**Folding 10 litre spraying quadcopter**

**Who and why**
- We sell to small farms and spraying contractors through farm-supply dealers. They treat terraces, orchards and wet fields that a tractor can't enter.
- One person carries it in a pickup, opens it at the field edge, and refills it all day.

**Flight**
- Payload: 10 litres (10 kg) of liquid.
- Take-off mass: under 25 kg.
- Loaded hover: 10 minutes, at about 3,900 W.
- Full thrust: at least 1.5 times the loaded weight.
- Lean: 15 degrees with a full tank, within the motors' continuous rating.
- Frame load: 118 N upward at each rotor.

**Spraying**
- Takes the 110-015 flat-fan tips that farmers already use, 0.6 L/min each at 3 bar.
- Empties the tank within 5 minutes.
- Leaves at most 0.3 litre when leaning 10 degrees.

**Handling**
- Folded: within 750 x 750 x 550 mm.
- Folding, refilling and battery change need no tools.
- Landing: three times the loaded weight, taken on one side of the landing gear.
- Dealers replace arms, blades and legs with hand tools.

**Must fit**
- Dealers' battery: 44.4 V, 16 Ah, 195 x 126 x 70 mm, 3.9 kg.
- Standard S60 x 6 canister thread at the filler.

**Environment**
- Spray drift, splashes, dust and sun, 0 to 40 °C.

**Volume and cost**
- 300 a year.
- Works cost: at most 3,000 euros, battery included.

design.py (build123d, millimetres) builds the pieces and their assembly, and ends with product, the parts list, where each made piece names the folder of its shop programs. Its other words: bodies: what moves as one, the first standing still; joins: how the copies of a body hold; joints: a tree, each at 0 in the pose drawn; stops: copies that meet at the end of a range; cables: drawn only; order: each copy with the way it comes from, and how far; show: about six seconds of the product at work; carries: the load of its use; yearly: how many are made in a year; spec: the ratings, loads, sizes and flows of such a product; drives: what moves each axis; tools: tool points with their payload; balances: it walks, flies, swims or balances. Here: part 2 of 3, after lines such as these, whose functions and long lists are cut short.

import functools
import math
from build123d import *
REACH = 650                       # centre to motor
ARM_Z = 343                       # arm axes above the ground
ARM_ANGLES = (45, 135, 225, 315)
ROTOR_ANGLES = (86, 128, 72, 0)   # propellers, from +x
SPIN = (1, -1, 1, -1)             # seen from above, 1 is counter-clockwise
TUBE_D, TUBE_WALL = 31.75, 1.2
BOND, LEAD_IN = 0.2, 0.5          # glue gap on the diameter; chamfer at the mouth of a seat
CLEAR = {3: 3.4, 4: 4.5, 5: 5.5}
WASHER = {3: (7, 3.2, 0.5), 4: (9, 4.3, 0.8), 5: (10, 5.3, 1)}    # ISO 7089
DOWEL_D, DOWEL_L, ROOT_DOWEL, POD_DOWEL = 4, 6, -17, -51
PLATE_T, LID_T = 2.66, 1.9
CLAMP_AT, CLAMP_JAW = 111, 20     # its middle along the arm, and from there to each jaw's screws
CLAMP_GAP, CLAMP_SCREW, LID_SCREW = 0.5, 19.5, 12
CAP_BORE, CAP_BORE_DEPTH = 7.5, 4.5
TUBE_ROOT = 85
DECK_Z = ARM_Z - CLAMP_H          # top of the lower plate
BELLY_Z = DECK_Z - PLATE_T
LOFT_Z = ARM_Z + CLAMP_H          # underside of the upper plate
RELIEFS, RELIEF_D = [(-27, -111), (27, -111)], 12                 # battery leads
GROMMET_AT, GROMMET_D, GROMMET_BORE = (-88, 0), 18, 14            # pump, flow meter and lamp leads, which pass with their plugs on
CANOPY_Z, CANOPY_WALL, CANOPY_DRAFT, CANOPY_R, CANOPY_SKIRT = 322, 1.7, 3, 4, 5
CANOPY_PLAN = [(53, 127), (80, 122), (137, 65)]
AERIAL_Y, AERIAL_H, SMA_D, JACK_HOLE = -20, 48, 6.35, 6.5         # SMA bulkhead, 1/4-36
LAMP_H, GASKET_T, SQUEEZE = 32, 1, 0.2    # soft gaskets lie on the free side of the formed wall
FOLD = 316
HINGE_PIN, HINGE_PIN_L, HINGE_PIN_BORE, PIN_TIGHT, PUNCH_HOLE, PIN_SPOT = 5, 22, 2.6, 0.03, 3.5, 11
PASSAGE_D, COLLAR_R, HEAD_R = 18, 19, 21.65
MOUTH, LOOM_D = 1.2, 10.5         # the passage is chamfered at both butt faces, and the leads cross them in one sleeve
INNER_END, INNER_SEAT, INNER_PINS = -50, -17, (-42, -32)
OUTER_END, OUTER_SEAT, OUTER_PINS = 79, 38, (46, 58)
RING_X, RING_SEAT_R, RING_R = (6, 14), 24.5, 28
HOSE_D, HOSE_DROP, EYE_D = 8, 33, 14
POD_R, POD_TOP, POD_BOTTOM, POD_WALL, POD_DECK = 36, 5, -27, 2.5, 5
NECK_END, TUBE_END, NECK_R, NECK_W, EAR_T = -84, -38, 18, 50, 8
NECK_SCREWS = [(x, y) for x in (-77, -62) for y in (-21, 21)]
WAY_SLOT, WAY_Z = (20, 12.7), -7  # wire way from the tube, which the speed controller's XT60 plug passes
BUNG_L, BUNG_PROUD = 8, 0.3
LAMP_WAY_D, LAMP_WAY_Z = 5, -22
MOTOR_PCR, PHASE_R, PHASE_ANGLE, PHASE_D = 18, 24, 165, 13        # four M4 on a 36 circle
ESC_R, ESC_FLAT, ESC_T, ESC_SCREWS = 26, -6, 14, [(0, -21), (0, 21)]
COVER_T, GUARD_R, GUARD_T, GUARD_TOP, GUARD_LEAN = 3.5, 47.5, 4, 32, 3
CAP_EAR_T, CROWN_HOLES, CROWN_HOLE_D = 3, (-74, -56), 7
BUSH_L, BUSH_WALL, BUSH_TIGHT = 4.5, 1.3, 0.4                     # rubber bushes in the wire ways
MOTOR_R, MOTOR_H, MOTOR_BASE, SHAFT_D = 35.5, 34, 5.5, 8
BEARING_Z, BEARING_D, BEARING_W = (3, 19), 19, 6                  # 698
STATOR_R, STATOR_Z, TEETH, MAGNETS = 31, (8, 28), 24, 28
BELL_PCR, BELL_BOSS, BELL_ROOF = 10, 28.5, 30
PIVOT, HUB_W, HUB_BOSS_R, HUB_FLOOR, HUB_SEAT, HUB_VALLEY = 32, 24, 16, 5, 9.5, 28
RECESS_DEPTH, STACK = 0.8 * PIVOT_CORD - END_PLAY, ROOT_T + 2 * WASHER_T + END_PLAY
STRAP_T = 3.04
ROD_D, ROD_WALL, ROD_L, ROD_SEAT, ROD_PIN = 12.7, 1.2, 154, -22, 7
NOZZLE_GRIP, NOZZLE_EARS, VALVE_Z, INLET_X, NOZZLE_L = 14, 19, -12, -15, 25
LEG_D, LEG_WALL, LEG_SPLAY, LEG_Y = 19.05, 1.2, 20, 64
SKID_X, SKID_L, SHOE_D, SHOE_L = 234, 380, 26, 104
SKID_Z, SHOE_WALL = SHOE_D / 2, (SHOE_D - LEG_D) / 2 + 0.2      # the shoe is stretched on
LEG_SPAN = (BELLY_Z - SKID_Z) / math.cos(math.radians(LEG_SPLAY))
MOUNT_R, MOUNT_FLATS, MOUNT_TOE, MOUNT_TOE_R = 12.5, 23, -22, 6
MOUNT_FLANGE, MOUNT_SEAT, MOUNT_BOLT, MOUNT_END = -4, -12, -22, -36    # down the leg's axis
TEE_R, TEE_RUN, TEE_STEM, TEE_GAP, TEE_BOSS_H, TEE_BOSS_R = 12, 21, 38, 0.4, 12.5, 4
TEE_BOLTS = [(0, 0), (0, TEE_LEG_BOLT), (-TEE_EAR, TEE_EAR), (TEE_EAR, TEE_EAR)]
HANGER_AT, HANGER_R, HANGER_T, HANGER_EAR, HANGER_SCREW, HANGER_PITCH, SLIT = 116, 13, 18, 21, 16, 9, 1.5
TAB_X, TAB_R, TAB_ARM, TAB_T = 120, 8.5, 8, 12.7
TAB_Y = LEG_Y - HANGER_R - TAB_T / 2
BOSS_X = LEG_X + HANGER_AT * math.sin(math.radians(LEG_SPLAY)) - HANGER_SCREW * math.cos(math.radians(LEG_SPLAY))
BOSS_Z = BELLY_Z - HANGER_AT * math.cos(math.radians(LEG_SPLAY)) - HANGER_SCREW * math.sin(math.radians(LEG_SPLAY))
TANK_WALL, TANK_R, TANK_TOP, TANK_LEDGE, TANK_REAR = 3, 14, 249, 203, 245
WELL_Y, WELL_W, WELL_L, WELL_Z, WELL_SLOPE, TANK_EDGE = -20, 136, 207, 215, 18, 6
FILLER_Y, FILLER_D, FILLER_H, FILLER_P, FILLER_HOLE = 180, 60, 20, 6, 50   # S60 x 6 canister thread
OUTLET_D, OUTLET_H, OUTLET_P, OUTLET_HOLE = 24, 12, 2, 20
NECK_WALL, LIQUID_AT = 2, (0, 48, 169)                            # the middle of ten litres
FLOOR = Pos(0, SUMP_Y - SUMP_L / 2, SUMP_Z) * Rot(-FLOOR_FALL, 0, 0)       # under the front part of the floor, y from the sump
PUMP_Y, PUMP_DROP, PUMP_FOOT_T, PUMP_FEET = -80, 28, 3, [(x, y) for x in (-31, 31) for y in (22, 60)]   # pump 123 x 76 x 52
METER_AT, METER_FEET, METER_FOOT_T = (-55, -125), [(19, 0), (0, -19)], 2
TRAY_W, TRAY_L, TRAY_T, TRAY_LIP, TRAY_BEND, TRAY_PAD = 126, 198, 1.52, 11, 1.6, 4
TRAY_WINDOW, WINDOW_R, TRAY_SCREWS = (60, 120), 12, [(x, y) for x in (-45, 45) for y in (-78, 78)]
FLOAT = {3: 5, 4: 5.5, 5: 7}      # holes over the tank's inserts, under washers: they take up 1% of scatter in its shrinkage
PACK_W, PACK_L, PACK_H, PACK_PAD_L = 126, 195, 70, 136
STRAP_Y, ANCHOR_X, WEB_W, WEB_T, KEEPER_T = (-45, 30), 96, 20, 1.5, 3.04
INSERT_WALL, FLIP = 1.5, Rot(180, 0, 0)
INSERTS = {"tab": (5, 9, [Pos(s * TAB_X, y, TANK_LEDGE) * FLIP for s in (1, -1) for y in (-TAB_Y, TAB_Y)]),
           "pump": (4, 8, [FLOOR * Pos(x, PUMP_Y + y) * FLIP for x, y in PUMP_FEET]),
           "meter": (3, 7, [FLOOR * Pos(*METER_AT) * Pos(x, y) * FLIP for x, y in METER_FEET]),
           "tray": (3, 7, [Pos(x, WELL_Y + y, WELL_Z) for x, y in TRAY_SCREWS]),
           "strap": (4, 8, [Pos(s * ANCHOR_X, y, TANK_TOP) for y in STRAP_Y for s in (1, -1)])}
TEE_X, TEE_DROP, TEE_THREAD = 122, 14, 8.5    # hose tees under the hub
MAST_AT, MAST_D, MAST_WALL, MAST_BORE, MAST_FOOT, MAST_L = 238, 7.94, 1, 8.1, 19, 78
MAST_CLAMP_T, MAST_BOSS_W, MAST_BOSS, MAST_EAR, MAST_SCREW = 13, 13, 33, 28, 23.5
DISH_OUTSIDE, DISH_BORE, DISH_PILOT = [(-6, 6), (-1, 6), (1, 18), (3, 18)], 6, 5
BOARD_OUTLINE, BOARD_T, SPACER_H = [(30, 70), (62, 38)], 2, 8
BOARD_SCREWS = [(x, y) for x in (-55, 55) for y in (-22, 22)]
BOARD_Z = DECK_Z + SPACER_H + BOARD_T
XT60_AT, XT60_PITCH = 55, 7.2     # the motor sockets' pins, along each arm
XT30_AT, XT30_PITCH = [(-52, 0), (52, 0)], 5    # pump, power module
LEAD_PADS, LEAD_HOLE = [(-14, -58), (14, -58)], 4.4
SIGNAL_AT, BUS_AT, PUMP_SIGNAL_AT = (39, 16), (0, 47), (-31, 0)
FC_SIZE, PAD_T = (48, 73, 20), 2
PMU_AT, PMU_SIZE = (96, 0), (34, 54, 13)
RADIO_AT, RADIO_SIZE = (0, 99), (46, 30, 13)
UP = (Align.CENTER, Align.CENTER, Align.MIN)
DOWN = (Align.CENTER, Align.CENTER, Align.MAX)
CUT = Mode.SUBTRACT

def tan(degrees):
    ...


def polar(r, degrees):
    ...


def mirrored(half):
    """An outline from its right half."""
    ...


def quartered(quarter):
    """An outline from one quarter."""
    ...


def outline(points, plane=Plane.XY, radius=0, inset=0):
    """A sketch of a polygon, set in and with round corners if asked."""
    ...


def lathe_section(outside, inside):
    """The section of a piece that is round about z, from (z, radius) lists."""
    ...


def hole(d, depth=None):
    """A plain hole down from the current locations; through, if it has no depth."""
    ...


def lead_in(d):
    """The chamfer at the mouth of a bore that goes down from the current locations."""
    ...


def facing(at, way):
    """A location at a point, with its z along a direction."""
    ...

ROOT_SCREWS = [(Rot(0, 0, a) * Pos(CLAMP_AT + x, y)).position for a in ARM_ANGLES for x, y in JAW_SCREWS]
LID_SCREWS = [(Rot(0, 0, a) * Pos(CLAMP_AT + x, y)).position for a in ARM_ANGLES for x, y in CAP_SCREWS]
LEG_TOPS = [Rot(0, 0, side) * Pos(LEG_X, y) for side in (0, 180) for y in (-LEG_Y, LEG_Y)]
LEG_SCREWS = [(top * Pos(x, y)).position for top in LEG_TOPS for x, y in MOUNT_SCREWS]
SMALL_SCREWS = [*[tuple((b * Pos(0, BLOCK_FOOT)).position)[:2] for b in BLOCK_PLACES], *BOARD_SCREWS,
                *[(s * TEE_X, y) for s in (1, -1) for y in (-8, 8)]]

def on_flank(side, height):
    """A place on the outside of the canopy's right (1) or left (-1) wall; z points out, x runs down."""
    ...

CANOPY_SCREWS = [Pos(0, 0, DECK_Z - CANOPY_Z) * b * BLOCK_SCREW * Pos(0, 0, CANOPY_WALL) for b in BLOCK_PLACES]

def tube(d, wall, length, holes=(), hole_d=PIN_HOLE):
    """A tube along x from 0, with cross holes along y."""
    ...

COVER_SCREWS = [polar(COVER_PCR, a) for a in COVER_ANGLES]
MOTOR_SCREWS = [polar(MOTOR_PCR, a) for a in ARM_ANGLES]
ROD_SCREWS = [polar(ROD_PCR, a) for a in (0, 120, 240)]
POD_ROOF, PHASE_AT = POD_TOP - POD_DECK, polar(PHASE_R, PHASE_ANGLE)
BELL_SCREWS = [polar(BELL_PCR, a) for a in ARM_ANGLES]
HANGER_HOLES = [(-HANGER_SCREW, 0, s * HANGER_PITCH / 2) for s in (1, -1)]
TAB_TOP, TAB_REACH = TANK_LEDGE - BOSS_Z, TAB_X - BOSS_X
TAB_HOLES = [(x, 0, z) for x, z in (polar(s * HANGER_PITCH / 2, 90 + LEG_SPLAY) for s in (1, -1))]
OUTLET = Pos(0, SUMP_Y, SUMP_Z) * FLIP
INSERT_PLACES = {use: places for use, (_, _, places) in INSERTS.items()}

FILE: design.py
def make_battery_tray():
    inner, outer = TRAY_L / 2, TRAY_L / 2 + TRAY_T
    with BuildPart() as tray:
        with BuildSketch(Plane.YZ) as side:
            add(outline(mirrored([(outer, 0), (outer, TRAY_LIP), (inner, TRAY_LIP), (inner, TRAY_T)])))
            fillet(side.vertices().group_by(Axis.Y)[1], TRAY_BEND)
            fillet(side.vertices().group_by(Axis.Y)[0], TRAY_BEND + TRAY_T)
        extrude(amount=TRAY_W / 2, both=True)
        with BuildSketch():
            RectangleRounded(*TRAY_WINDOW, WINDOW_R)
        extrude(amount=TRAY_T, mode=CUT)
        with Locations(*TRAY_SCREWS):
            hole(FLOAT[3])
    return tray.part


def make_strap_keeper():
    with BuildPart() as keeper:
        with BuildSketch():
            RectangleRounded(14, WEB_W + 4, 4)
        extrude(amount=KEEPER_T)
        hole(CLEAR[4])
    return keeper.part


# ================================================================ mast and board
def mast_clamp_plan():
    with BuildSketch() as plan:
        Circle(COLLAR_R)
        with Locations((0, -MAST_EAR)):
            Rectangle(MAST_BOSS_W, MAST_BOSS + MAST_EAR, align=(Align.CENTER, Align.MIN))
        fillet([v for v in plan.vertices() if 1 < abs(v.Y) < COLLAR_R], 3.4)
        fillet([v for v in plan.vertices() if abs(v.Y) > MAST_EAR - 0.1], 1.5)
    return plan.sketch


def make_mast_clamp():
    """About the arm's axis (z); the mast stands toward +y."""
    with BuildPart() as clamp:
        extrude(mast_clamp_plan(), MAST_CLAMP_T / 2, both=True)
        hole(TUBE_D)
        with Locations(*[facing((0, 0, s * MAST_CLAMP_T / 2), (0, 0, s)) for s in (1, -1)]):
            lead_in(TUBE_D)
        Box(SLIT, 30, 30, align=(Align.CENTER, Align.MAX, Align.CENTER), mode=CUT)
        with Locations(facing((0, MAST_BOSS, 0), (0, 1, 0))):
            hole(MAST_BORE, MAST_BOSS - MAST_FOOT)
            lead_in(MAST_BORE)
        with Locations(facing((0, -MAST_SCREW, 0), (1, 0, 0))):
            hole(3, 10)
        with Locations(facing((0, -MAST_SCREW, 0), (-1, 0, 0))):
            hole(CLEAR[3], 10)
    return clamp.part


def make_mast():
    return tube(MAST_D, MAST_WALL, MAST_L)


def make_antenna_dish():
    bore_r = MAST_BORE / 2
    with BuildPart() as dish:
        revolve(lathe_section(DISH_OUTSIDE, [(-DISH_BORE, bore_r), (0, bore_r), (0, DISH_PILOT / 2), (DISH_OUTSIDE[-1][0], DISH_PILOT / 2)]), Axis.Z)
        with Locations(facing((0, 0, -DISH_BORE), (0, 0, -1))):
            lead_in(2 * bore_r)
    return dish.part


def make_power_board():
    with BuildPart() as board:
        extrude(outline(quartered(BOARD_OUTLINE), radius=4), BOARD_T)
        with Locations(*BOARD_SCREWS):
            hole(3.2)
        with Locations(*LEAD_PADS):
            hole(LEAD_HOLE)
        with Locations(*[Rot(0, 0, a) * Pos(XT60_AT, s * XT60_PITCH / 2) for a in ARM_ANGLES for s in (1, -1)]):
            hole(2.7)
        with Locations(*[(x, y + s * XT30_PITCH / 2) for x, y in XT30_AT for s in (1, -1)]):
            hole(1.8)
    return board.part


# ================================================================ bought: fasteners
@functools.cache
def screw(kind, d, length):
    with BuildPart() as part:
        Cylinder(d / 2, length, align=DOWN)
        top = 0
        if kind == "ISO4762":
            top = d
            Cylinder({3: 5.5, 4: 7, 5: 8.5}[d] / 2, top, align=UP)
            chamfer(part.edges().sort_by(Axis.Z)[-1], d / 10)
        elif kind == "ISO7380":
            top = 0.55 * d
            dome = [(0, 0), (0.95 * d, 0), (0.95 * d, 0.08 * d), (0.86 * d, 0.22 * d), (0.39 * d, top), (0, top)]
            revolve(outline(dome, Plane.XZ), Axis.Z)
        elif kind == "ISO10642":
            Cone(d / 2, 1.12 * d, 0.62 * d, align=DOWN)
        with BuildSketch(Plane.XY.offset(top)):
            RegularPolygon({"ISO4762": 0.4, "ISO4026": 0.25}.get(kind, 0.31) * d, 6, major_radius=False)
        extrude(amount=-0.38 * d, mode=CUT)
    return part.part


@functools.cache
def lock_nut(d):
    with BuildPart() as nut:
        with BuildSketch():
            RegularPolygon({3: 5.5, 4: 7}[d] / 2, 6, major_radius=False)
        extrude(amount=0.8 * d)
        Cylinder({3: 5.2, 4: 6.6}[d] / 2, d + 1, align=UP)
        hole(d)
    return nut.part


@functools.cache
def annulus(outside, bore, height, align=UP):
    with BuildPart() as part:
        Cylinder(outside / 2, height, align=align)
        if bore:
            hole(bore)
    return part.part


def make_grommet():
    with BuildPart() as grommet:
        with Locations((0, 0, -1.5)):
            Cylinder(GROMMET_D / 2 + 1.5, PLATE_T + 3, align=UP)
        Cylinder(GROMMET_D, PLATE_T, align=UP, mode=CUT)
        Cylinder(GROMMET_D / 2, PLATE_T, align=UP)
        hole(GROMMET_BORE)
    return grommet.part


def make_strain_relief():
    """Snaps into the plate from below, and squeezes the lead; its flange bears on z = 0."""
    r, top = RELIEF_D / 2 - 0.05, PLATE_T + 0.1
    outside = [(-2, r + 1.5), (0, r + 1.5), (0, r), (top, r), (top, r + 0.45), (top + 0.5, r + 0.45), (top + 5, r - 1.2)]
    with BuildPart() as relief:
        revolve(lathe_section(outside, [(-2, LEAD_D / 2), (0, LEAD_D / 2), (0, r - 1.3), (top + 1, r - 1.3), (top + 5, r - 2.2)]), Axis.Z)
        with PolarLocations(0, 2, angular_range=180):
            Box(20, 1.5, 20, align=UP, mode=CUT)
    return relief.part


def make_hinge_pin():
    with BuildPart() as pin:
        Cylinder((HINGE_PIN + PIN_TIGHT) / 2, HINGE_PIN_L, align=UP)
        chamfer(pin.edges().filter_by(GeomType.CIRCLE), 0.5)
        hole(HINGE_PIN_BORE)
    return pin.part


def make_dowel():
    with BuildPart() as dowel:
        Cylinder(DOWEL_D / 2, DOWEL_L, align=UP)
        chamfer(dowel.edges().filter_by(GeomType.CIRCLE), 0.4)
    return dowel.part


def o_ring(bore, cord):
    with BuildPart() as ring:
        Torus((bore + cord) / 2, cord / 2)
    return ring.part


def cable_bush(d):
    return annulus(d + BUSH_TIGHT, d - 2 * BUSH_WALL + BUSH_TIGHT, BUSH_L)


def make_tube_bung():
    """Along x, its outer face on x = 0. A cut from the rim to the hole lets it onto the finished leads"""
    with BuildPart() as bung:
        with BuildSketch(Plane.YZ):
            Circle((TUBE_D + BUSH_TIGHT) / 2 - TUBE_WALL)
            with Locations((0, WAY_Z)):
                Circle((LOOM_D - BUSH_TIGHT) / 2, mode=CUT)
        extrude(amount=-BUNG_L)
    return bung.part


def make_insert(use):
    d, depth, _ = INSERTS[use]
    with BuildPart() as insert:
        Cylinder(d / 2 + INSERT_WALL, depth + INSERT_WALL, align=DOWN)
        hole(d, depth)
    return insert.part


def make_spacer():
    with BuildPart() as spacer:
        with BuildSketch():
            RegularPolygon(2.75, 6, major_radius=False)
        extrude(amount=SPACER_H)
        hole(3)
    return spacer.part


# ================================================================ bought
def make_motor_stator():
    top = BEARING_Z[1] + BEARING_W
    with BuildPart() as stator:
        Cylinder(MOTOR_R, MOTOR_BASE, align=UP)
        chamfer(stator.edges().sort_by(Axis.Z)[0], 1)
        Cylinder(11.5, top, align=UP)
        with BuildSketch(Plane.XY.offset(STATOR_Z[0])):
            Circle(19)
            with PolarLocations(24, TEETH):
                Rectangle(11, 2.4)
            with PolarLocations(STATOR_R - 1, TEETH):
                Rectangle(1.6, 6.2)
        extrude(amount=STATOR_Z[1] - STATOR_Z[0])
        hole(BEARING_D - 2)
        Cylinder(BEARING_D / 2, BEARING_Z[0] + BEARING_W, align=UP, mode=CUT)
        with Locations((0, 0, STATOR_Z[1])):
            hole(BEARING_D, STATOR_Z[1] - BEARING_Z[1])
        with Locations(*MOTOR_SCREWS):
            Cylinder(2, MOTOR_BASE, align=UP, mode=CUT)
        with Locations((*PHASE_AT, MOTOR_BASE)):
            hole(PHASE_D - 2 * BUSH_WALL, MOTOR_BASE)
    return stator.part


def make_motor_winding():
    low, high = STATOR_Z
    with BuildPart() as coil:
        with BuildSketch(Plane.YZ.offset(20.5)):
            with Locations((0, (low + high) / 2)):
                Rectangle(5, high - low + 3)
                Rectangle(2.4, high - low, mode=CUT)
        extrude(amount=8)
    with BuildPart() as winding:
        with PolarLocations(0, TEETH):
            add(coil.part)
        with Locations((0, 0, high + 0.3)):
            add(annulus(44, 40, 1.1))
    return winding.part


def make_motor_rotor():
    skirt, magnet_r = MOTOR_BASE + 0.8, STATOR_R + 0.4
    section = [(0, 1.5), (5.5, 1.5), (5.5, BEARING_Z[0]), (SHAFT_D / 2, BEARING_Z[0]), (SHAFT_D / 2, BEARING_Z[1] + BEARING_W),
               (5.5, BEARING_Z[1] + BEARING_W), (5.5, BELL_BOSS), (14, BELL_BOSS), (14, BELL_ROOF), (30, BELL_ROOF),
               (MOTOR_R - 2, STATOR_Z[1] + 0.3), (MOTOR_R - 2, skirt), (MOTOR_R, skirt),
               (MOTOR_R, MOTOR_H - 4), (27, MOTOR_H), (SHAFT_D / 2, MOTOR_H), (SHAFT_D / 2, MOTOR_H + 3.5), (SHAFT_D / 2 - 0.5, MOTOR_H + 4), (0, MOTOR_H + 4)]
    with BuildPart() as rotor:
        revolve(outline(section, Plane.XZ), Axis.Z)
        with BuildSketch(Plane.XY.offset(STATOR_Z[0])):
            with PolarLocations(magnet_r, MAGNETS):
                Rectangle(2.4, 5.6, align=(Align.MIN, Align.CENTER))
        extrude(amount=STATOR_Z[1] - STATOR_Z[0])
        with Locations(*[(x, y, MOTOR_H) for x, y in BELL_SCREWS]):
            hole(3, MOTOR_H - BELL_BOSS)
        with Locations((0, 0, MOTOR_H)):
            with PolarLocations(21.5, 10, start_angle=18):
                hole(4, MOTOR_H - BELL_ROOF)
    return rotor.part


def make_speed_controller():
    """Potted, its metal back on z = 0."""
    with BuildPart() as esc:
        Cylinder(ESC_R, ESC_T, align=DOWN)
        split(bisect_by=Plane.YZ.offset(ESC_FLAT), keep=Keep.TOP)
        with Locations(*[facing((x, y, -ESC_T), (0, 0, -1)) for x, y in ESC_SCREWS]):
            hole(CLEAR[3])
            hole(6.5, 2.5)
        with Locations(*[facing((12, y, -ESC_T - 0.5), (1, 0, 0)) for y in (-6, 6)]):
            Cylinder(5, 20)                                   # bulk capacitors
    return esc.part


def make_lamp_board():
    with BuildPart() as lamp:
        Box(7, 14, 1.6, align=DOWN)
        with Locations((0, -4, -1.6), (0, 4, -1.6)):
            Box(5, 5, 1.6, align=DOWN)
    return lamp.part


# ================================================================ bought: spray system
VALVE = facing((0, 0, VALVE_Z), (-1, 0, 0))
VALVE_SEAT, INLET_TOP = 24, 2


def make_nozzle_body():
    """Origin at the drop rod's end; the anti-drip valve points to -x."""
    with BuildPart() as body:
        with Locations((0, 0, NOZZLE_GRIP)):
            Cylinder(7.6, NOZZLE_GRIP + NOZZLE_L, align=DOWN)
            Cylinder(8.5, NOZZLE_GRIP + 2, align=DOWN)
        with Locations((0, 0, -NOZZLE_L)):
            Cylinder(8, 5, align=UP)                          # M16 x 1.5 for the cap
        with Locations(facing((0, 0, ROD_PIN), (0, 1, 0))):
            Cylinder(3.6, NOZZLE_EARS)
            hole(3.2)
        with Locations(VALVE):
            Cylinder(7, VALVE_SEAT, align=UP)                 # M14 x 1 for the valve cap
        with Locations((INLET_X, 0, INLET_TOP)):
            Cylinder(5.5, INLET_TOP - VALVE_Z, align=DOWN)
            hole(6, INLET_TOP - VALVE_Z - 4)                  # push-in socket for 6 mm hose
        Cylinder((ROD_D + BOND) / 2, NOZZLE_GRIP, align=UP, mode=CUT)
        with Locations(VALVE * Pos(0, 0, VALVE_SEAT)):
            add(annulus(11, 6, 14, DOWN), mode=CUT)
            hole(3.5, VALVE_SEAT)
        with Locations((0, 0, VALVE_Z + 2.5)):
            hole(5, NOZZLE_L)
    return body.part


def make_valve_cap():
    with BuildPart() as cap:
        revolve(outline([(7, -3), (10, -3), (10, 5), (6, 6), (5.5, 14), (0, 14), (0, 12), (4, 12), (4, 1), (7, 1)], Plane.XZ), Axis.Z)
        with PolarLocations(10.6, 10):
            hole(2.4)
    return cap.part


def make_nozzle_cap():
    """Origin at the body's lower end."""
    with BuildPart() as cap:
        section = [(8, 4), (10.5, 4), (10.5, -6), (8, -15), (4.5, -15), (4.5, -3), (8, -3)]
        revolve(outline(section, Plane.XZ), Axis.Z)
        with PolarLocations(9.8, 6):
            with Locations((0, 0, -4)):
                Box(3.4, 2, 10)
    return cap.part


def make_nozzle_tip():
    with BuildPart() as tip:
        section = [(2.5, 0), (7.6, 0), (7.6, -3), (4.5, -3), (4.5, -19), (3, -22), (0.5, -22), (0.5, -19), (2.5, -17)]
        revolve(outline(section, Plane.XZ), Axis.Z)
        extrude(outline([(-0.9, -22), (0.9, -22), (0, -20)], Plane.XZ), 5, both=True, mode=CUT)
    return tip.part


PORT_L, COLLAR_T, COUPLING_L = 17, 3, 26


def push_in(length):
    """A push-in port for 8 mm hose, up from the current locations."""
    Cylinder(7, length, align=UP)


def make_collet():
    return annulus(13, HOSE_D + 0.2, COLLAR_T)


TEE_PORTS = [facing((0, 0, 0), way) for way in ((0, 1, 0), (0, -1, 0), (0, 0, -1))]


def hose_tee(foot):
    with BuildPart() as tee:
        with Locations(*TEE_PORTS[:2]):
            push_in(PORT_L)
        with Locations(TEE_PORTS[2]):
            Cylinder(6.8, PORT_L, align=UP)
        if foot:
            Box(9, 25, TEE_DROP, align=UP)
            with Locations((0, -8, TEE_DROP), (0, 8, TEE_DROP)):
                hole(3, TEE_THREAD)
        with Locations(*[port * Pos(0, 0, PORT_L) for port in TEE_PORTS]):
            hole(HOSE_D + 0.2, 10)
        with Locations(TEE_PORTS[0]):
            hole(6)
        hole(5.5, PORT_L)
    return tee.part


def make_coupling():
    """Reducer from 8 to 6 mm hose; the wide end is on z = 0."""
    with BuildPart() as coupling:
        section = [(4.1, 0), (7, 0), (7, -10), (5.5, -13), (5.5, -COUPLING_L), (3.1, -COUPLING_L), (3.1, -15), (2, -15), (2, -10), (4.1, -10)]
        revolve(outline(section, Plane.XZ), Axis.Z)
    return coupling.part


def weld_neck(d, height, pilot):
    """A threaded neck whose flange is spin-welded to the tank, on z = 0."""
    bore_r = pilot / 2 - NECK_WALL
    outside = [(-TANK_WALL, pilot / 2 - 0.1), (0, pilot / 2 - 0.1), (0, d / 2 + 4), (2, d / 2 + 4), (2, d / 2), (height, d / 2)]
    with BuildPart() as neck:
        revolve(lathe_section(outside, [(-TANK_WALL, bore_r), (height, bore_r)]), Axis.Z)
    return neck.part


def make_filler_cap():
    """Origin on the neck's rim."""
    with BuildPart() as cap:
        with Locations((0, 0, 3)):
            Cylinder(FILLER_D / 2 + 4, 19, align=DOWN)
        fillet(cap.edges().sort_by(Axis.Z)[-1], 2)
        hole(FILLER_D, 20)
        with PolarLocations(FILLER_D / 2 + 5.2, 24):
            hole(5)
        Cylinder(7, 6, align=UP)
        hole(1.5)                                             # vent
    return cap.part


ELBOW_Z, ELBOW_L, STRAINER_D = 8, 17, 14
METER_R, METER_H, METER_PORT_Z = 13, 18, -12
METER_IN, METER_OUT = facing((0, 26, METER_PORT_Z), (0, 1, 0)), facing((-34, 0, METER_PORT_Z), (-1, 0, 0))


def make_outlet_cap():
    """Cap with strainer and elbow; origin on the spout's end, z down, the elbow toward -x."""
    with BuildPart() as cap:
        with Locations((0, 0, 3)):
            Cylinder(OUTLET_D / 2 + 2.5, 12, align=DOWN)
        hole(OUTLET_D, 12)
        Cylinder(STRAINER_D / 2, 16, align=DOWN)
        Cylinder(7.2, ELBOW_Z + 7.5, align=UP)
        with Locations(facing((0, 0, ELBOW_Z), (-1, 0, 0))):
            push_in(ELBOW_L)
            Cylinder(3, ELBOW_L, align=UP, mode=CUT)
        with Locations(facing((-ELBOW_L, 0, ELBOW_Z), (-1, 0, 0))):
            hole(HOSE_D + 0.2, 10)
        with Locations((0, 0, ELBOW_Z + 4)):
            hole(8, ELBOW_Z + 18)
        with Locations(*[facing((0, 0, z), way) for z, way in ((-4, (1, 0, 0)), (-8, (0, 1, 0)), (-12, (1, 0, 0)))]):
            Cylinder(1.5, STRAINER_D + 1, mode=CUT)
    return cap.part


def make_flow_meter():
    """A paddle wheel in a round case, under its feet on z = 0; both ports take 8 mm hose."""
    with BuildPart() as meter:
        Cylinder(METER_R, METER_H, align=DOWN)
        with BuildSketch():
            for foot in METER_FEET:
                SlotCenterPoint(Vector(foot) / 2, foot, 8)
            with Locations(*METER_FEET):
                Circle(CLEAR[3] / 2, mode=CUT)
        extrude(amount=-METER_FOOT_T)
        for port in (METER_IN, METER_OUT):
            with Locations(port):
                Cylinder(5.5, math.hypot(port.position.X, port.position.Y) - 8, align=DOWN)
        with Locations(METER_IN, METER_OUT):
            hole(HOSE_D + 0.2, 10)
            hole(5, 26)
        with Locations((0, 0, METER_PORT_Z + 4)):
            hole(2 * METER_R - 6, 8)
    return meter.part


PUMP_PORT, PUMP_FRONT, PUMP_HEAD, PUMP_REAR = 36, -50, 12, 73
PISTONS = [polar(10.5, a) for a in (90, 210, 330)]
HEAD_SCREWS, PUMP_FLANGE = [(x, z) for x in (-17, 17) for z in (-17, 17)], 32


def pump_plane(y):
    return Plane((0, y, 0), x_dir=(1, 0, 0), z_dir=(0, 1, 0))


def make_pump_body():
    """Motor can, drive housing and foot; the axis is y, and the ports lie on y = 0."""
    with BuildPart() as body:
        with BuildSketch(pump_plane(PUMP_HEAD + 2)):
            RectangleRounded(46, 46, 7)
        extrude(amount=PUMP_FLANGE - PUMP_HEAD - 2)
        with Locations(pump_plane(PUMP_FLANGE)):
            Cylinder(20, PUMP_REAR - PUMP_FLANGE, align=UP)
            with Locations(*HEAD_SCREWS):
                hole(CLEAR[3], 20)
        with Locations((0, 41, PUMP_DROP)):
            Box(76, 52, PUMP_FOOT_T, align=DOWN)
            Box(24, 52, 12, align=DOWN)
        with Locations(pump_plane(PUMP_HEAD + 2)):
            Cylinder(18, 16, align=UP, mode=CUT)
            Cylinder(4.05, 56, align=UP, mode=CUT)
        with Locations(pump_plane(36)):
            Cylinder(12.5, 27, align=UP, mode=CUT)
        with Locations(*PUMP_FEET):
            hole(FLOAT[4])
    return body.part


def make_pump_rotor():
    with BuildPart() as rotor:
        with Locations(pump_plane(25)):
            Cylinder(4, 44, align=UP)
        with Locations(pump_plane(36.1)):
            Cylinder(12, 26.8, align=UP)
        with Locations(pump_plane(25) * Rot(4, 0, 0)):        # wobble plate
            Cylinder(15, 5)
    return rotor.part


def make_pump_diaphragm():
    with BuildPart() as diaphragm:
        with Locations(pump_plane(PUMP_HEAD)):
            Box(42, 42, 2, align=UP)
            with Locations(*HEAD_SCREWS):
                hole(CLEAR[3])
            with Locations(*PISTONS):
                Cylinder(7.5, 2, align=DOWN)
                Cylinder(3, 9.2, align=UP)
    return diaphragm.part


def make_pump_head():
    with BuildPart() as head:
        with BuildSketch(pump_plane(-14)):
            RectangleRounded(46, 46, 7)
        extrude(amount=PUMP_HEAD + 14)
        with BuildSketch(pump_plane(PUMP_FRONT)):             # pressure switch and controller
            with Locations((0, -2)):
                RectangleRounded(38, 46, 5)
        extrude(amount=-PUMP_FRONT - 14)
        with Locations(pump_plane(PUMP_FRONT)):
            with GridLocations(26, 32, 2, 2):
                Cylinder(2.8, 3)
        with Locations(*[facing((0, 0, 0), (s, 0, 0)) for s in (1, -1)]):
            push_in(PUMP_PORT)
        with Locations(*[facing((s * PUMP_PORT, 0, 0), (s, 0, 0)) for s in (1, -1)]):
            hole(HOSE_D + 0.2, PUMP_PORT - 6)
        with Locations(pump_plane(PUMP_HEAD)):
            with Locations(*PISTONS):
                hole(16, 5)
                hole(5, PUMP_HEAD)
            with Locations(*HEAD_SCREWS):
                hole(3, 12)
    return head.part


# ================================================================ bought: battery and electronics
PACK_FOOT = WELL_Z + TRAY_T + TRAY_PAD
PACK_TOP = PACK_FOOT + PACK_H


def make_pack():
    with BuildPart() as pack:
        Box(PACK_W, PACK_L, PACK_H, align=UP)
        fillet(pack.edges(), 3)
        with Locations(Plane((0, PACK_L / 2, PACK_H - 12), x_dir=(1, 0, 0), z_dir=(0, 1, 0))):
            Box(40, 5.8, 7, align=DOWN, mode=CUT)             # the charger's socket for 13 cell taps and the thermistor
    return pack.part


# A strap's inner and outer face (x, height over the tank), from its anchor by the buckle to the pack's edge
STRAP_FACES = [[(ANCHOR_X + 7, z), *[(dx + (1 - t) * (ANCHOR_X - 8) + t * (PACK_W / 2 - 0.6), z + t * (PACK_TOP - TANK_TOP)) for t in (0, 0.5, 1)]]
               for dx, z in ((0, 0), (0.8, WEB_T))]


@functools.cache
def make_battery_strap():
    inner, outer = (mirrored(face[2:]) for face in STRAP_FACES)
    with BuildPart() as strap:
        extrude(outline([*inner, *reversed(outer)], Plane.XZ), WEB_W / 2, both=True)
    return strap.part


def make_strap_tail():
    (inner, outer), strap = STRAP_FACES, make_battery_strap()
    (x0, z0), (x, z) = inner[1:3]
    with BuildPart() as tail:
        extrude(outline([*inner[:3], *reversed(outer[:3])], Plane.XZ), WEB_W / 2, both=True)
        with Locations(facing((x + 0.4, 0, z + WEB_T / 2), (z - z0, 0, x0 - x))):
            Box(WEB_W + 4, WEB_W + 4, 5)                      # buckle
        add(strap, mode=CUT)
        with Locations((ANCHOR_X, 0)):
            hole(CLEAR[4])
    return tail.part


LEAD_D, LEAD_PITCH, PLUG_L, CUP_L, CONTACT_D = 6, 11, 35, 15, 8
NOSE, NOSE_L, SHROUD = (25, 14), 12, 1.2                      # QS8: nose and shroud have two bevelled corners, and mate one way round


def battery_connector(male):
    """Half of the anti-spark connector; its face is on z = 0, and the leads leave toward +z."""
    with BuildPart() as half:
        extrude(keyed(*[size + 2 * SHROUD for size in NOSE], 0), PLUG_L - CUP_L)
        with BuildSketch(Plane.XY.offset(PLUG_L - CUP_L)):
            SlotOverall(21, 11)
        extrude(amount=CUP_L)
        if male:
            extrude(keyed(*[size + 0.2 for size in NOSE], 0), NOSE_L, mode=CUT)
        else:
            extrude(keyed(*NOSE, 0), 0.2 - NOSE_L)
        with GridLocations(LEAD_PITCH, 1, 2, 1):
            with Locations((0, 0, NOSE_L if male else 0)):
                Cylinder(CONTACT_D / 2, NOSE_L - 1 if male else NOSE_L, align=DOWN, mode=Mode.ADD if male else CUT)
            with Locations((0, 0, PLUG_L)):
                hole(LEAD_D + 0.2, CUP_L)                     # solder cups
    return half.part


def module(size, sockets=()):
    """A closed electronics case with sockets (x, width) in both ends."""
    width, length, height = size
    with BuildPart() as case:
        with BuildSketch():
            RectangleRounded(width, length, 4)
        extrude(amount=height)
        chamfer(case.edges().group_by(Axis.Z)[-1], 1)
        for x, wide in sockets:
            with Locations(*[(x, s * length / 2, height / 2) for s in (1, -1)]):
                Box(wide, 3, 4.5, mode=CUT)
    return case.part


def pad(width, length, thickness):
    with BuildPart() as part:
        with BuildSketch():
            RectangleRounded(width, length, 4)
        extrude(amount=thickness)
    return part.part


def socket(width, depth, height):
    """A keyed socket, open toward +z."""
    with BuildPart() as part:
        Box(width, depth, height, align=UP)
        extrude(keyed(width, depth, height), -0.6 * height, mode=CUT)
    return part.part


def plug(width, depth, height, grip):
    """The plug of such a socket, in its place."""
    with BuildPart() as part:
        extrude(keyed(width + PLUG_TIGHT, depth + PLUG_TIGHT, height), -0.6 * height)
        with Locations((0, 0, height)):
            Box(width, depth, grip, align=UP)
    return part.part


def keyed(width, depth, z):
    x, y, key = width / 2 - 0.8, depth / 2 - 0.8, depth / 4
    return outline([(-x, -y), (x - key, -y), (x, key - y), (x, y - key), (x - key, y), (-x, y)], Plane.XY.offset(z))


XT60, XT30, XH3, XH8 = (15.5, 8, 17), (10.2, 5.2, 8), (10, 5.8, 7), (22.4, 5.8, 7)
XT60_GRIP, XT30_GRIP, XH_GRIP, PLUG_TIGHT = 8, 6, 2, 0.06
AERIAL_OUT, AERIAL_L, JACK_L, JACK_THREAD, JACK_NUT = 23.5, 135, 9, 8, 1.6


def make_aerial_jack():
    """Origin on the wall's outside."""
    with BuildPart() as jack:
        with Locations((0, 0, -CANOPY_WALL)):
            Cylinder(4.5, 2, align=DOWN)
            Cylinder(2.5, JACK_L, align=DOWN)
            Cylinder(SMA_D / 2, CANOPY_WALL + JACK_THREAD, align=UP)
    return jack.part


def make_jack_nut():
    with BuildPart() as nut:
        with BuildSketch():
            RegularPolygon(4, 6, major_radius=False)
        extrude(amount=JACK_NUT)
        hole(SMA_D)
    return nut.part


def make_aerial():
    with BuildPart() as aerial:
        Cylinder(5, 10, align=UP)
        Cylinder(4, AERIAL_OUT, align=UP)
        with Locations(facing((0, 0, AERIAL_OUT), (1, 0, 0))):
            Cylinder(5.2, 12)
            Cone(5, 4.6, 40, align=UP)
            Cone(4.2, 2.5, AERIAL_L, align=UP)
        Cylinder(SMA_D / 2, 8, align=UP, mode=CUT)
    return aerial.part


STATUS = 22

def make_status_lamp():
    with BuildPart() as lamp:
        with BuildSketch():
            RectangleRounded(STATUS, STATUS, 4)
        extrude(amount=8)
        chamfer(lamp.edges().group_by(Axis.Z)[-1], 1.2)
        with Locations((0, 0, 8)):
            hole(5, 2)
    return lamp.part


def make_gnss_antenna():
    with BuildPart() as puck:
        Cylinder(27, 13, align=UP)
        fillet(puck.edges().sort_by(Axis.Z)[-1], 7)
        chamfer(puck.edges().sort_by(Axis.Z)[0], 2)
        Cylinder(DISH_PILOT / 2 - 0.1, 2.5, align=DOWN)
    return puck.part


# ================================================================ where everything stands
Z_TO_X = Rot(0, 90, 0)            # z along +x, x downward
ARMS = [Pos(0, 0, ARM_Z) * Rot(0, 0, a) for a in ARM_ANGLES]
FOLDS = [arm * Pos(FOLD, 0) for arm in ARMS]
PODS = [arm * Pos(REACH, 0) for arm in ARMS]
MOTORS = [pod * Pos(0, 0, POD_TOP) for pod in PODS]
BELLS = [motor * Rot(0, 0, turn - a) for motor, turn, a in zip(MOTORS, ROTOR_ANGLES, ARM_ANGLES)]
HUBS = [bell * Pos(0, 0, MOTOR_H) for bell in BELLS]
PIVOTS = [[hub * Rot(0, 0, a) * Pos(PIVOT, 0, HUB_SEAT) for a in (0, 180)] for hub in HUBS]
ALL_PIVOTS = [pivot for pair in PIVOTS for pivot in pair]
SOCKETS = [pod * Pos(0, 0, POD_BOTTOM - COVER_T) for pod in PODS]
NOZZLES = [socket * Pos(0, 0, ROD_SEAT - ROD_L) for socket in SOCKETS]
COUPLINGS = [pod * facing((-56, 0, -62), (-1, 0, 0.8)) for pod in PODS]
CLAMPS = [arm * Pos(CLAMP_AT, 0) for arm in ARMS]
LEGS = [Pos(0, 0, BELLY_Z) * top * Rot(0, -LEG_SPLAY, 0) for top in LEG_TOPS]
TEES = [leg * Plane((0, 0, -LEG_SPAN), x_dir=(0, 1, 0), z_dir=(1, 0, 0)).location for leg in LEGS]
SKIDS = [Rot(0, 0, side) * Pos(SKID_X, -SKID_L / 2, SKID_Z) * Rot(0, -LEG_SPLAY, 0) * Rot(0, 0, 90) for side in (0, 180)]
HANGERS = [leg * Pos(0, 0, -HANGER_AT) for leg in LEGS]
HANGER_SCREWS = [[hanger * Pos(point) * facing((0, s * HANGER_R, 0), (0, s, 0)) for hanger, s in zip(HANGERS, (-1, 1, -1, 1))] for point in HANGER_HOLES]
TAB_AXES = [Rot(0, 0, side) * Pos(BOSS_X, 0, BOSS_Z) for side in (0, 180)]
BARS = [axis * Pos(TAB_HOLES[0]) for axis in TAB_AXES]
TABS = [axis * Pos(0, y) for axis in TAB_AXES for y in (-TAB_Y, TAB_Y)]
CANOPY = Pos(0, 0, CANOPY_Z)
FLANKS = [CANOPY * on_flank(side, AERIAL_H) for side in (1, -1)]
FACE = CANOPY * Pos(0, LAMP_H * tan(CANOPY_DRAFT) - CANOPY_PLAN[0][1], LAMP_H) * Rot(90 - CANOPY_DRAFT, 0, 0) * Pos(0, 0, GASKET_T)
MAST = ARMS[0] * Pos(MAST_AT, 0)
MAST_CLAMP = MAST * Plane.YZ.location
DISH = MAST * Pos(0, 0, MAST_FOOT + MAST_L)
BOARD = Pos(0, 0, BOARD_Z)
MOTOR_SOCKETS = [BOARD * Rot(0, 0, a) * Plane.YZ.location * Pos(0, XT60[1] / 2, XT60_AT - 2) for a in ARM_ANGLES]
XT30_SOCKETS = [BOARD * Pos(x, y) * Rot(0, 0, 90) for x, y in XT30_AT]
SIGNAL_PLACES = [*[(math.copysign(SIGNAL_AT[0], x), math.copysign(SIGNAL_AT[1], y)) for x, y in (polar(1, a) for a in ARM_ANGLES)], PUMP_SIGNAL_AT]
SIGNAL_SOCKETS = [BOARD * Pos(x, y) * Rot(0, 0, 90) for x, y in SIGNAL_PLACES]
BUS_SOCKET = BOARD * Pos(*BUS_AT)
PUMP = FLOOR * Pos(0, PUMP_Y, -PUMP_DROP)
SPOUT = OUTLET * Pos(0, 0, OUTLET_H)
METER = FLOOR * Pos(*METER_AT)
HUB_TEES = [Pos(s * TEE_X, 0, BELLY_Z - TEE_DROP) for s in (1, -1)]
PUMP_TEE = Pos(116, -45, 112) * Rot(0, 62, 0)
# The battery connector hangs clear of the tank's face, down which the gutter drains.
CONNECTOR = Pos(-2, -200, 203) * Plane((0, 0, 0), x_dir=(0, 1, 0), z_dir=(1, 0, 0.2)).location * Rot(0, 0, 50)


def across(frames, places):
    """Every place, in every frame."""
    return [frame * place for frame in frames for place in places]


def at(points, z=0, turn=Location()):
    return [Pos(*tuple(point)[:2], z) * turn for point in points]


def pins(stations):
    return [facing((x, s * (COLLAR_R - 0.2), 0), (0, s, 0)) for s in (1, -1) for x in stations]


# Washers over the holes that float on the tank's inserts: thread, places
WASHERS = {"Tab washer": (5, across(TABS, [Pos(TAB_REACH, 0, TAB_TOP - TAB_ARM) * FLIP])),
           "Pump washer": (4, across(INSERT_PLACES["pump"], [Pos(0, 0, PUMP_FOOT_T)])),
           "Tray washer": (3, across(INSERT_PLACES["tray"], [Pos(0, 0, TRAY_T)]))}


def on_washers(name):
    d, places = WASHERS[name]
    return across(places, [Pos(0, 0, WASHER[d][2])])


# Screws and nuts: standard, thread, length, places (a screw comes from its own +z, and so does a nut)
# Cross bolts through tubes serve as pins, and their lock nuts are only snug.
FASTENERS = {
    "Saddle screw": ("ISO7380", 4, 10, at(ROOT_SCREWS, BELLY_Z, FLIP)),
    "Clamp screw": ("ISO4762", 4, 25, at(ROOT_SCREWS, LOFT_Z - CAP_BORE_DEPTH)),
    "Plate screw": ("ISO7380", 3, 8, at(LID_SCREWS, LOFT_Z + LID_T)),
    "Mount screw": ("ISO4762", 4, 50, at(LEG_SCREWS, LOFT_Z + LID_T)),
    "Block screw": ("ISO7380", 3, 10, at(SMALL_SCREWS[:4], BELLY_Z, FLIP)),
    "Spacer screw": ("ISO7380", 3, 6, at(BOARD_SCREWS, BELLY_Z, FLIP)),
    "Board screw": ("ISO7380", 3, 6, at(BOARD_SCREWS, BOARD_Z)),
    "Fitting screw": ("ISO7380", 3, 10, at(SMALL_SCREWS[-4:], DECK_Z)),
    "Canopy screw": ("ISO7380", 3, 8, across([CANOPY], [screw * Pos(0, 0, GASKET_T - SQUEEZE) for screw in CANOPY_SCREWS])),
    "Inner pin screw": ("ISO4026", 4, 5, across(FOLDS, pins(INNER_PINS))),
    "Outer pin screw": ("ISO4026", 4, 5, across(FOLDS, pins(OUTER_PINS))),
    "Neck screw": ("ISO4762", 3, 10, across(PODS, at(NECK_SCREWS, CLAMP_GAP + CAP_EAR_T))),
    "Motor screw": ("ISO10642", 4, 10, across(PODS, at(MOTOR_SCREWS, POD_ROOF, FLIP))),
    "Controller screw": ("ISO4762", 3, 16, across(PODS, at(ESC_SCREWS, POD_ROOF - ESC_T + 2.5, FLIP))),
    "Cover screw": ("ISO7380", 3, 10, across(SOCKETS, at(COVER_SCREWS, 0, FLIP))),
    "Socket screw": ("ISO7380", 3, 10, across(SOCKETS, at(ROD_SCREWS, COVER_T))),
    "Nozzle bolt": ("ISO7380", 3, 25, across(NOZZLES, [facing((0, NOZZLE_EARS / 2, ROD_PIN), (0, 1, 0))])),
    "Nozzle nut": ("ISO10511", 3, 0, across(NOZZLES, [facing((0, -NOZZLE_EARS / 2, ROD_PIN), (0, -1, 0))])),
    "Hub screw": ("ISO4762", 3, 10, across(HUBS, at(BELL_SCREWS, HUB_FLOOR))),
    "Blade bolt": ("ISO7380", 4, 22, across(ALL_PIVOTS, [Pos(0, 0, STACK + STRAP_T)])),
    "Leg bolt": ("ISO7380", 4, 30, [leg * facing((0, s * MOUNT_FLATS / 2, MOUNT_BOLT), (0, s, 0)) for leg, s in zip(LEGS, (-1, 1, -1, 1))]),
    "Leg nut": ("ISO10511", 4, 0, [leg * facing((0, s * MOUNT_FLATS / 2, MOUNT_BOLT), (0, s, 0)) for leg, s in zip(LEGS, (1, -1, 1, -1))]),
    "Tee bolt": ("ISO7380", 3, 30, across(TEES, at(TEE_BOLTS, TEE_BOSS_H))),
    "Tee nut": ("ISO10511", 3, 0, across(TEES, at(TEE_BOLTS, -TEE_BOSS_H, FLIP))),
    "Bar screw": ("ISO4762", 4, 50, HANGER_SCREWS[0]),
    "Hanger screw": ("ISO4762", 4, 35, HANGER_SCREWS[1]),
    "Tab screw": ("ISO4762", 5, 16, on_washers("Tab washer")),
    "Pump screw": ("ISO4762", 4, 10, on_washers("Pump washer")),
    "Meter screw": ("ISO4762", 3, 8, across(INSERT_PLACES["meter"], [Pos(0, 0, METER_FOOT_T)])),
    "Pump head screw": ("ISO4762", 3, 30, across([PUMP * pump_plane(PUMP_FLANGE).location], at(HEAD_SCREWS))),
    "Tray screw": ("ISO7380", 3, 8, on_washers("Tray washer")),
    "Keeper screw": ("ISO7380", 4, 10, across(INSERT_PLACES["strap"], [Pos(0, 0, WEB_T + KEEPER_T)])),
    "Mast screw": ("ISO4762", 3, 12, [MAST_CLAMP * facing((MAST_BOSS_W / 2, -MAST_SCREW, 0), (1, 0, 0))]),
}


def fasteners(name):
    kind, d, length, places = FASTENERS[name]
    return copies(screw(kind, d, length) if length else lock_nut(d), places)


def washers(name):
    d, places = WASHERS[name]
    return copies(annulus(*WASHER[d]), places)


def inserts(use):
    return copies(make_insert(use), INSERT_PLACES[use])


def copies(piece, frames, *places):
    return [place * piece for place in across(frames, places or [Location()])]


# ================================================================ wiring and plumbing (inside the covers
# Rails
#   44.4 V  one 12S 16 Ah pack, whose own board balances the cells and reads the thermistor, with a slow 200 A fuse inside;
#           88 A hovering with a full tank, 220 A for seconds; 8 AWG through the keyed anti-spark connector (110 A, 300 A peak)
#           and two strain reliefs to the power board, which is laid out for the peak
#   44.4 V  4 x 22 A hovering, 55 A peak: XT60 sockets (30 A, 60 A peak), 12 AWG through each arm to its 80 A speed controller
#   44.4 V  1.5 A, 5 A fuse: XT30 socket to the pump; 0.4 A, 2 A fuse: XT30 socket to the power module
#   5.3 V   3 A from the power module, whose lead also reports the pack's voltage: flight controller, and through it receiver, antenna, flow meter and status lamp
#   12 V    0.1 A from each speed controller: its green lamp
# Drives and sensors
#   motors 1 to 4: three phase wires from the speed controller in the pod; throttle from the flight controller by the bus
#     lead, the power board's signal sockets and a lead in each arm; no brake or encoder, the back voltage gives the position
#   pump: its own controller; pulse width from the fifth signal socket
#   flow meter: pulses to the flight controller; antenna with compass: CAN lead down the mast; receiver: serial lead, two coaxial leads
#   stop: the pilot disarms by radio, and pulling the connector isolates the aircraft
RED, BLACK, GREY, HOSE = "#d8402e rubber", "black rubber", "#3a3a3e rubber", "#e6e4d4 plastic"
WORLD, WIRE_D, SLACK_R = Location(), 4.5, 8.5


def way(frame, x, y, z):
    """A direction of a frame, in the product's coordinates."""
    return [round(v, 5) for v in (frame * Pos(x, y, z)).position - frame.position]


def spot(frame, x=0, y=0, z=0):
    return [round(v, 3) for v in (frame * Pos(x, y, z)).position]


def run(frame, *points, body="hub"):
    """Points of a cable, each (x, y, z, dx, dy, dz) in a frame."""
    return [[body, spot(frame, *p[:3]), way(frame, *Vector(p[3:]).normalized())] for p in points]


def cable(d, finish, *runs):
    return {"d": d, "finish": finish, "through": [point for part in runs for point in part]}


def slack(frame, start, body):
    """A turn and a half of the sleeved leads in a tube: 21 mm to spare, which their spring takes back. The fold draws 36 mm out of both tubes."""
    step = 24
    turns = [(start + step * i, polar(SLACK_R, 90 - 90 * i)) for i in range(7)]
    return run(frame, *[(x, y, z, step, z * math.pi / 2, -y * math.pi / 2) for x, (y, z) in turns], body=body)


def arm_cables(k):
    arm, fold, pod, out = ARMS[k], FOLDS[k], PODS[k], f"arm {k + 1}"
    mouth = XT60_AT - 2 + XT60[2] + XT60_GRIP
    socket_z = BOARD_Z + XT60[1] / 2 - ARM_Z
    signal = SIGNAL_SOCKETS[k] * Pos(0, 0, XH3[2] + XH_GRIP)
    side = math.copysign(1, (arm.inverse() * signal).position.Y)
    first, last = TUBE_ROOT + 25, TUBE_END + 6                # ends of the braided sleeve round both supply leads and the throttle lead
    found = [cable(LOOM_D, BLACK, slack(arm, first, "hub"), run(fold, (-4, -1.5, -1, 1, 0.1, 0.1)),
                   run(fold, (22, 0, 0, 1, 0, 0), body=out), slack(fold, OUTER_END + 3, out),
                   run(pod, *[(x, 0, WAY_Z, 1, 0, 0) for x in (POD_DOWEL, last)], body=out))]
    for finish, s in ((RED, 1), (BLACK, -1)):
        found += [cable(WIRE_D, finish, run(arm, (mouth, s * XT60_PITCH / 2, socket_z, 1, 0, 0), (first, s * 2.4, SLACK_R - 1, 1, 0.4, 0))),
                  cable(WIRE_D, finish, run(pod, (last, s * 2.4, WAY_Z - 1, 1, 0, 0), (ESC_FLAT, s * 2.4 - 7, WAY_Z, 1, 0, 0), body=out))]
    found += [cable(2.5, GREY, run(signal, (0, 0, 0, 0, 0, 1)), run(arm, (52, side * 11, 12, 1, -side * 0.4, 0), (first, 0, SLACK_R + 2.6, 1, 0.4, 0))),
              cable(2.5, GREY, run(pod, (last, 0, WAY_Z + 2.6, 1, 0, 0), (ESC_FLAT, -7, WAY_Z + 3.6, 1, 0, 0), body=out))]
    for finish, s in ((RED, 1), (BLACK, -1)):
        found.append(cable(1.2, finish, run(pod, (ESC_FLAT, s * 0.7 - 7, -12.5, -1, 0, 0), *[(TUBE_END + dx, s * 0.7, LAMP_WAY_Z, -1, 0, 0) for dx in (BUSH_L, 0)],
                                            (TUBE_END - 4.5, s * 2, LAMP_WAY_Z + 0.5, -1, 0, 0), body=out)))
    for finish, angle in (("#2858c8 rubber", 60), ("#e0c020 rubber", 180), (BLACK, 300)):
        (x, y), (dx, dy) = PHASE_AT, polar(2.7, angle)
        found.append(cable(WIRE_D, finish, run(pod, (ESC_FLAT, y + 2.1 * dy, 2.5 - ESC_T, -1, 0, 0),
                                               *[(x + dx, y + dy, z, 0, 0, 1) for z in (POD_ROOF + 2, POD_TOP + STATOR_Z[0] - 1.5)], body=out)))
    tee = HUB_TEES[0 if arm.position.X + spot(fold)[0] > 0 else 1]
    sx, sy = (math.copysign(1, v) for v in spot(fold)[:2])
    found.append(cable(HOSE_D, HOSE, run(tee, (0, sy * PORT_L, 0, 0, sy, 0), (sx * 22, sy * 54, 0, sx, sy, 0), (sx * 48, sy * 104, 0, sx * 0.2, sy, 0)),
                       run(fold, (-45, 0, -HOSE_DROP, 1, 0, 0)),
                       run(fold, (RING_X[0], 0, -HOSE_DROP, 1, 0, 0), (OUTER_END, 0, -HOSE_DROP, 1, 0, 0), (185, 0, -28, 1, 0, -0.05), body=out),
                       run(COUPLINGS[k], (0, 0, 0, 0, 0, -1), body=out)))
    found.append(cable(6, HOSE, run(COUPLINGS[k], (0, 0, -COUPLING_L, 0, 0, -1), body=out),
                       run(NOZZLES[k], (INLET_X - 1, 0, 85, 0.05, 0, -1), (INLET_X, 0, INLET_TOP, 0, 0, -1), body=out)))
    return found


FRONT, FC_Z = WELL_Y - PACK_L / 2, BOARD_Z + PAD_T + FC_SIZE[2] / 2
FC_END, SUPPLY_Z = FC_SIZE[1] / 2 - 1.5, BOARD_Z + XT30[2] + XT30_GRIP / 2
GX, GY = GROMMET_AT


def in_connector(pole, half):
    """From the floor of a solder cup to its mouth."""
    return run(CONNECTOR, *[(pole * LEAD_PITCH / 2, 0, half * z, 0, 0, 1) for z in (PLUG_L - CUP_L, PLUG_L)], body="connector")


def up_to_the_board(pole):
    """A main lead: level under the canopy's rim, above the lifted battery, and round a quarter turn into its strain relief."""
    (x, y), r, foot = RELIEFS[pole], 3 * LEAD_D, BELLY_Z - 2
    return run(WORLD, (x, y - r, foot - r, 0, 1, 0), (x, y, foot, 0, 0, 1), (x, y, DECK_Z + 8, 0, 0, 1),
               (0.75 * x, y + 26, 357, -x / 110, 1, 0), (*LEAD_PADS[pole], BOARD_Z, 0, 0, -1))


def down_the_tank(dx, dy):
    """From the left grommet, down the tank's front corner."""
    return run(Pos(dx, dy), (GX, GY, DECK_Z + 3, 0, 0, -1), (GX, GY, BELLY_Z - 4, 0, 0, -1), (-112, -62, 275, -0.35, -1, -0.7),
               (-134, -102, 205, 0, -0.1, -1), (-126, -104, 158, 0.6, 0, -1), (-78, -106, 106, 1, 0, -0.8))


cables = [
    *[lead for k in range(4) for lead in arm_cables(k)],
    # battery
    cable(LEAD_D, RED, run(WORLD, (-10, FRONT, 281, 0, -1, -0.1), (-61, -193, 225, -0.05, -0.25, -1)), in_connector(1, -1)[::-1]),
    cable(LEAD_D, BLACK, run(WORLD, (6, FRONT, 274, 0, -1, -0.1), (-61, -199, 218, -0.08, -0.25, -1)), in_connector(-1, -1)[::-1]),
    cable(LEAD_D, RED, in_connector(1, 1), run(WORLD, (56, -190, 238, -0.12, 0.28, 1), (0, -164, 288, -1, 0.55, 0.6)), up_to_the_board(0)),
    cable(LEAD_D, BLACK, in_connector(-1, 1), run(WORLD, (62, -195, 240, -0.15, 0.4, 1), (41, -162, 284, -0.5, 0.8, 1)), up_to_the_board(1)),
    # pump and flow meter
    *[cable(2, finish, run(WORLD, (XT30_AT[0][0] - XT30[1] / 2, s * XT30_PITCH / 2, SUPPLY_Z, -1, 0, 0)), down_the_tank(1.8, s * 2.2),
            run(PUMP, (-6 + s * 2, PUMP_FRONT, 14, 0, 1, 0))) for finish, s in ((RED, 1), (BLACK, -1))],
    cable(2, GREY, run(SIGNAL_SOCKETS[4], (0, 0, XH3[2] + XH_GRIP, 0, 0, 1)), run(WORLD, (-55, 0, 357, -1, 0, 0)), down_the_tank(-0.4, 0),
          run(PUMP, (2, PUMP_FRONT, 14, 0, 1, 0))),
    cable(2, BLACK, run(WORLD, (-14, FC_END, FC_Z, 0, 1, 0), (-28, 46, 353, -1, -0.2, 0.2), (-72, 12, 352, -1, -0.6, -0.3)), down_the_tank(-2.2, 2.2)[:-1],
          run(WORLD, (-88, -98, 108, 0.7, 0.4, -1)), run(METER, (*polar(METER_R, 225), -METER_H / 2, 1, 1, 0))),
    # flight electronics
    *[cable(2, finish, run(WORLD, (XT30_AT[1][0] + XT30[1] / 2, s * XT30_PITCH / 2, SUPPLY_Z, 1, 0, 0), (PMU_AT[0] - PMU_SIZE[0] / 2, s * 2.5, DECK_Z + 9, 1, 0, 0)))
      for finish, s in ((RED, 1), (BLACK, -1))],
    cable(2.5, RED, run(WORLD, (PMU_AT[0], -PMU_SIZE[1] / 2 + 1.5, DECK_Z + 6.5, 0, -1, 0), (86, -36, 338, -1, 0, 0.7), (62, -34, 352, -1, -0.2, 0.1),
                        (26, -47, 350, -1, 0, -0.2), (14, -FC_END, FC_Z, 0, 1, 0))),
    cable(2, GREY, run(WORLD, (4, FC_END, FC_Z + 1, 0, 1, 0.25)), run(BUS_SOCKET, (4, 0, XH8[2] + XH_GRIP, 0, 0.8, -1))),
    cable(2, BLACK, run(WORLD, (-5, FC_END, FC_Z + 1, 0, 1, 0), (-5, 58, 349, 0, 1, -0.3), (-5, RADIO_AT[1] - RADIO_SIZE[1] / 2 + 1.5, DECK_Z + 6.5, 0, 1, 0))),
    *[cable(1.8, BLACK, run(WORLD, (s * 16, RADIO_AT[1] - RADIO_SIZE[1] / 2, DECK_Z + 10, 0, -1, 0), (s * 22, 58, 360, s * 0.3, -1, 0.8),
                            (s * 60, 5, 369, s, -0.8, 0)), run(flank, (0, 0, -CANOPY_WALL - JACK_L, 0, 0, 1))) for s, flank in zip((1, -1), FLANKS)],
    cable(3, BLACK, run(DISH, (-4, -21, 3, 0.3, 0.6, -1), (-2, -6, -25, 0, 0.1, -1)),
          run(MAST, (-3, -9, 42, -0.05, -0.2, -1), (-12, -20, 8, -0.7, -0.2, -1), (-45, -18, -4, -1, 0.1, -0.4), (-68, 0, -18.5, -1, 1.2, 0)),
          run(ARMS[0], (142, 27.5, -2, -1, 0.15, 0.3), (86, 28, 6, -1, 0, 0.05)), run(WORLD, (20, 56, 351, -0.5, -1, 0), (14, FC_END, FC_Z, 0, -1, 0))),
    cable(2.5, "#1c2060 rubber", run(FACE, (-STATUS / 2, 0, 3, -1, -0.3, 0)),
          run(WORLD, (-50, -129.5, 334, -1, 0.05, -0.65), (-72, -124, 316, -0.4, 1, -0.3), (-80, -40, 304, -0.15, 1, 0), (GX - 2.2, GY - 2.3, BELLY_Z - 3, 0, 0, 1),
              (GX - 2.2, GY - 2.3, DECK_Z + 3, 0, 0, 1), (-70, -16, 353, 1, -0.7, 0.1), (-28, -46, 352, 1, -0.2, -0.2), (-14, -FC_END, FC_Z, 0, 1, 0))),
    # hoses: sump to flow meter, flow meter to pump, pump to its tee, and on to the tee under each side of the hub
    cable(HOSE_D, HOSE, run(SPOUT, (-ELBOW_L, 0, ELBOW_Z, -1, 0, 0)), run(METER, (0, 100, METER_PORT_Z - 4, 0, -1, 0)), run(METER * METER_IN, (0, 0, 0, 0, 0, -1))),
    cable(HOSE_D, HOSE, run(METER * METER_OUT, (0, 0, 0, 0, 0, 1)), run(PUMP, (-114, -22.5, 8, 0, 1, -0.36), (-89, 0, 0, 1, 0, 0), (-PUMP_PORT, 0, 0, 1, 0, 0))),
    cable(HOSE_D, HOSE, run(PUMP, (PUMP_PORT, 0, 0, 1, 0, 0)), run(PUMP_TEE, (0, 0, -PORT_L - 5, 0, 0, 1), (0, 0, -PORT_L + 9, 0, 0, 1))),
    cable(HOSE_D, HOSE, run(PUMP_TEE, (0, PORT_L - 9, 0, 0, 1, 0), (0, PORT_L + 5, 0, 0, 1, 0)), run(WORLD, (136, 8, 138, 0.7, 0.4, 1), (158, 8, 205, 0, -0.1, 1), (136, 2, 256, -0.6, 0, 1)),
          run(HUB_TEES[0], (0, 0, -PORT_L, 0, 0, 1))),
    cable(HOSE_D, HOSE, run(PUMP_TEE, (0, 9 - PORT_L, 0, 0, -1, 0), (0, -PORT_L - 5, 0, 0, -1, 0)),
          run(WORLD, (76, -143, 124, -1, -0.9, 0.25), (0, -173, 135, -1, 0, 0), (-83, -151, 134, -1, 0.5, 0.35), (-140, -108, 185, -0.4, 0.3, 1),
              (-146, -92, 232, 0.4, 0.6, 1), (-122, -62, 258, 0.2, 1, 0.05), (-TEE_X, -26, 261, 0, 1, 0.25)), run(HUB_TEES[1], (0, 0, -PORT_L, 0, 0, 1))),
]


# ================================================================ product
def own(name, k, count=1):
    """The copies of a piece that belong to arm, leg or side k (from 0)."""
    return [f"{name}-{k * count + i + 1}" for i in range(count)]


def one(name, k=0):
    return f"{name}-{k + 1}"


def put(names, direction=None, travel=40, **more):
    names = [names] if isinstance(names, str) else names
    return {"put": names, **({"from": direction, "travel": travel} if direction else {}), **more}


def drive_in(name, k=0, count=None):
    """Steps that fit the fasteners of one kind, those that point one way together."""
    _, _, length, places = FASTENERS[name]
    count, steps = count or len(places), {}
    for i in range(k * count, (k + 1) * count):
        steps.setdefault(tuple(way(places[i], 0, 0, 1)), []).append(one(name, i))
    return [put(names, list(direction), (length or 24) + 6) for direction, names in steps.items()]


def washers_on(name):
    places = WASHERS[name][1]
    return put(own(name, 0, len(places)), way(places[0], 0, 0, 1), 20)


def blades(k):
    return own("Blade CCW" if SPIN[k] > 0 else "Blade CW", k // 2, 2)


def motor_parts(k):
    return [one("Motor stator", k), one("Motor winding", k), *own("Motor bearing outer", k, 2), *own("Motor bearing inner", k, 2), one("Motor rotor", k)]


NOZZLE_PARTS = ("Nozzle body", "Nozzle diaphragm", "Nozzle valve cap", "Nozzle cap", "Nozzle tip")
ABOVE, BELOW = [0, 0, 1], [0, 0, -1]
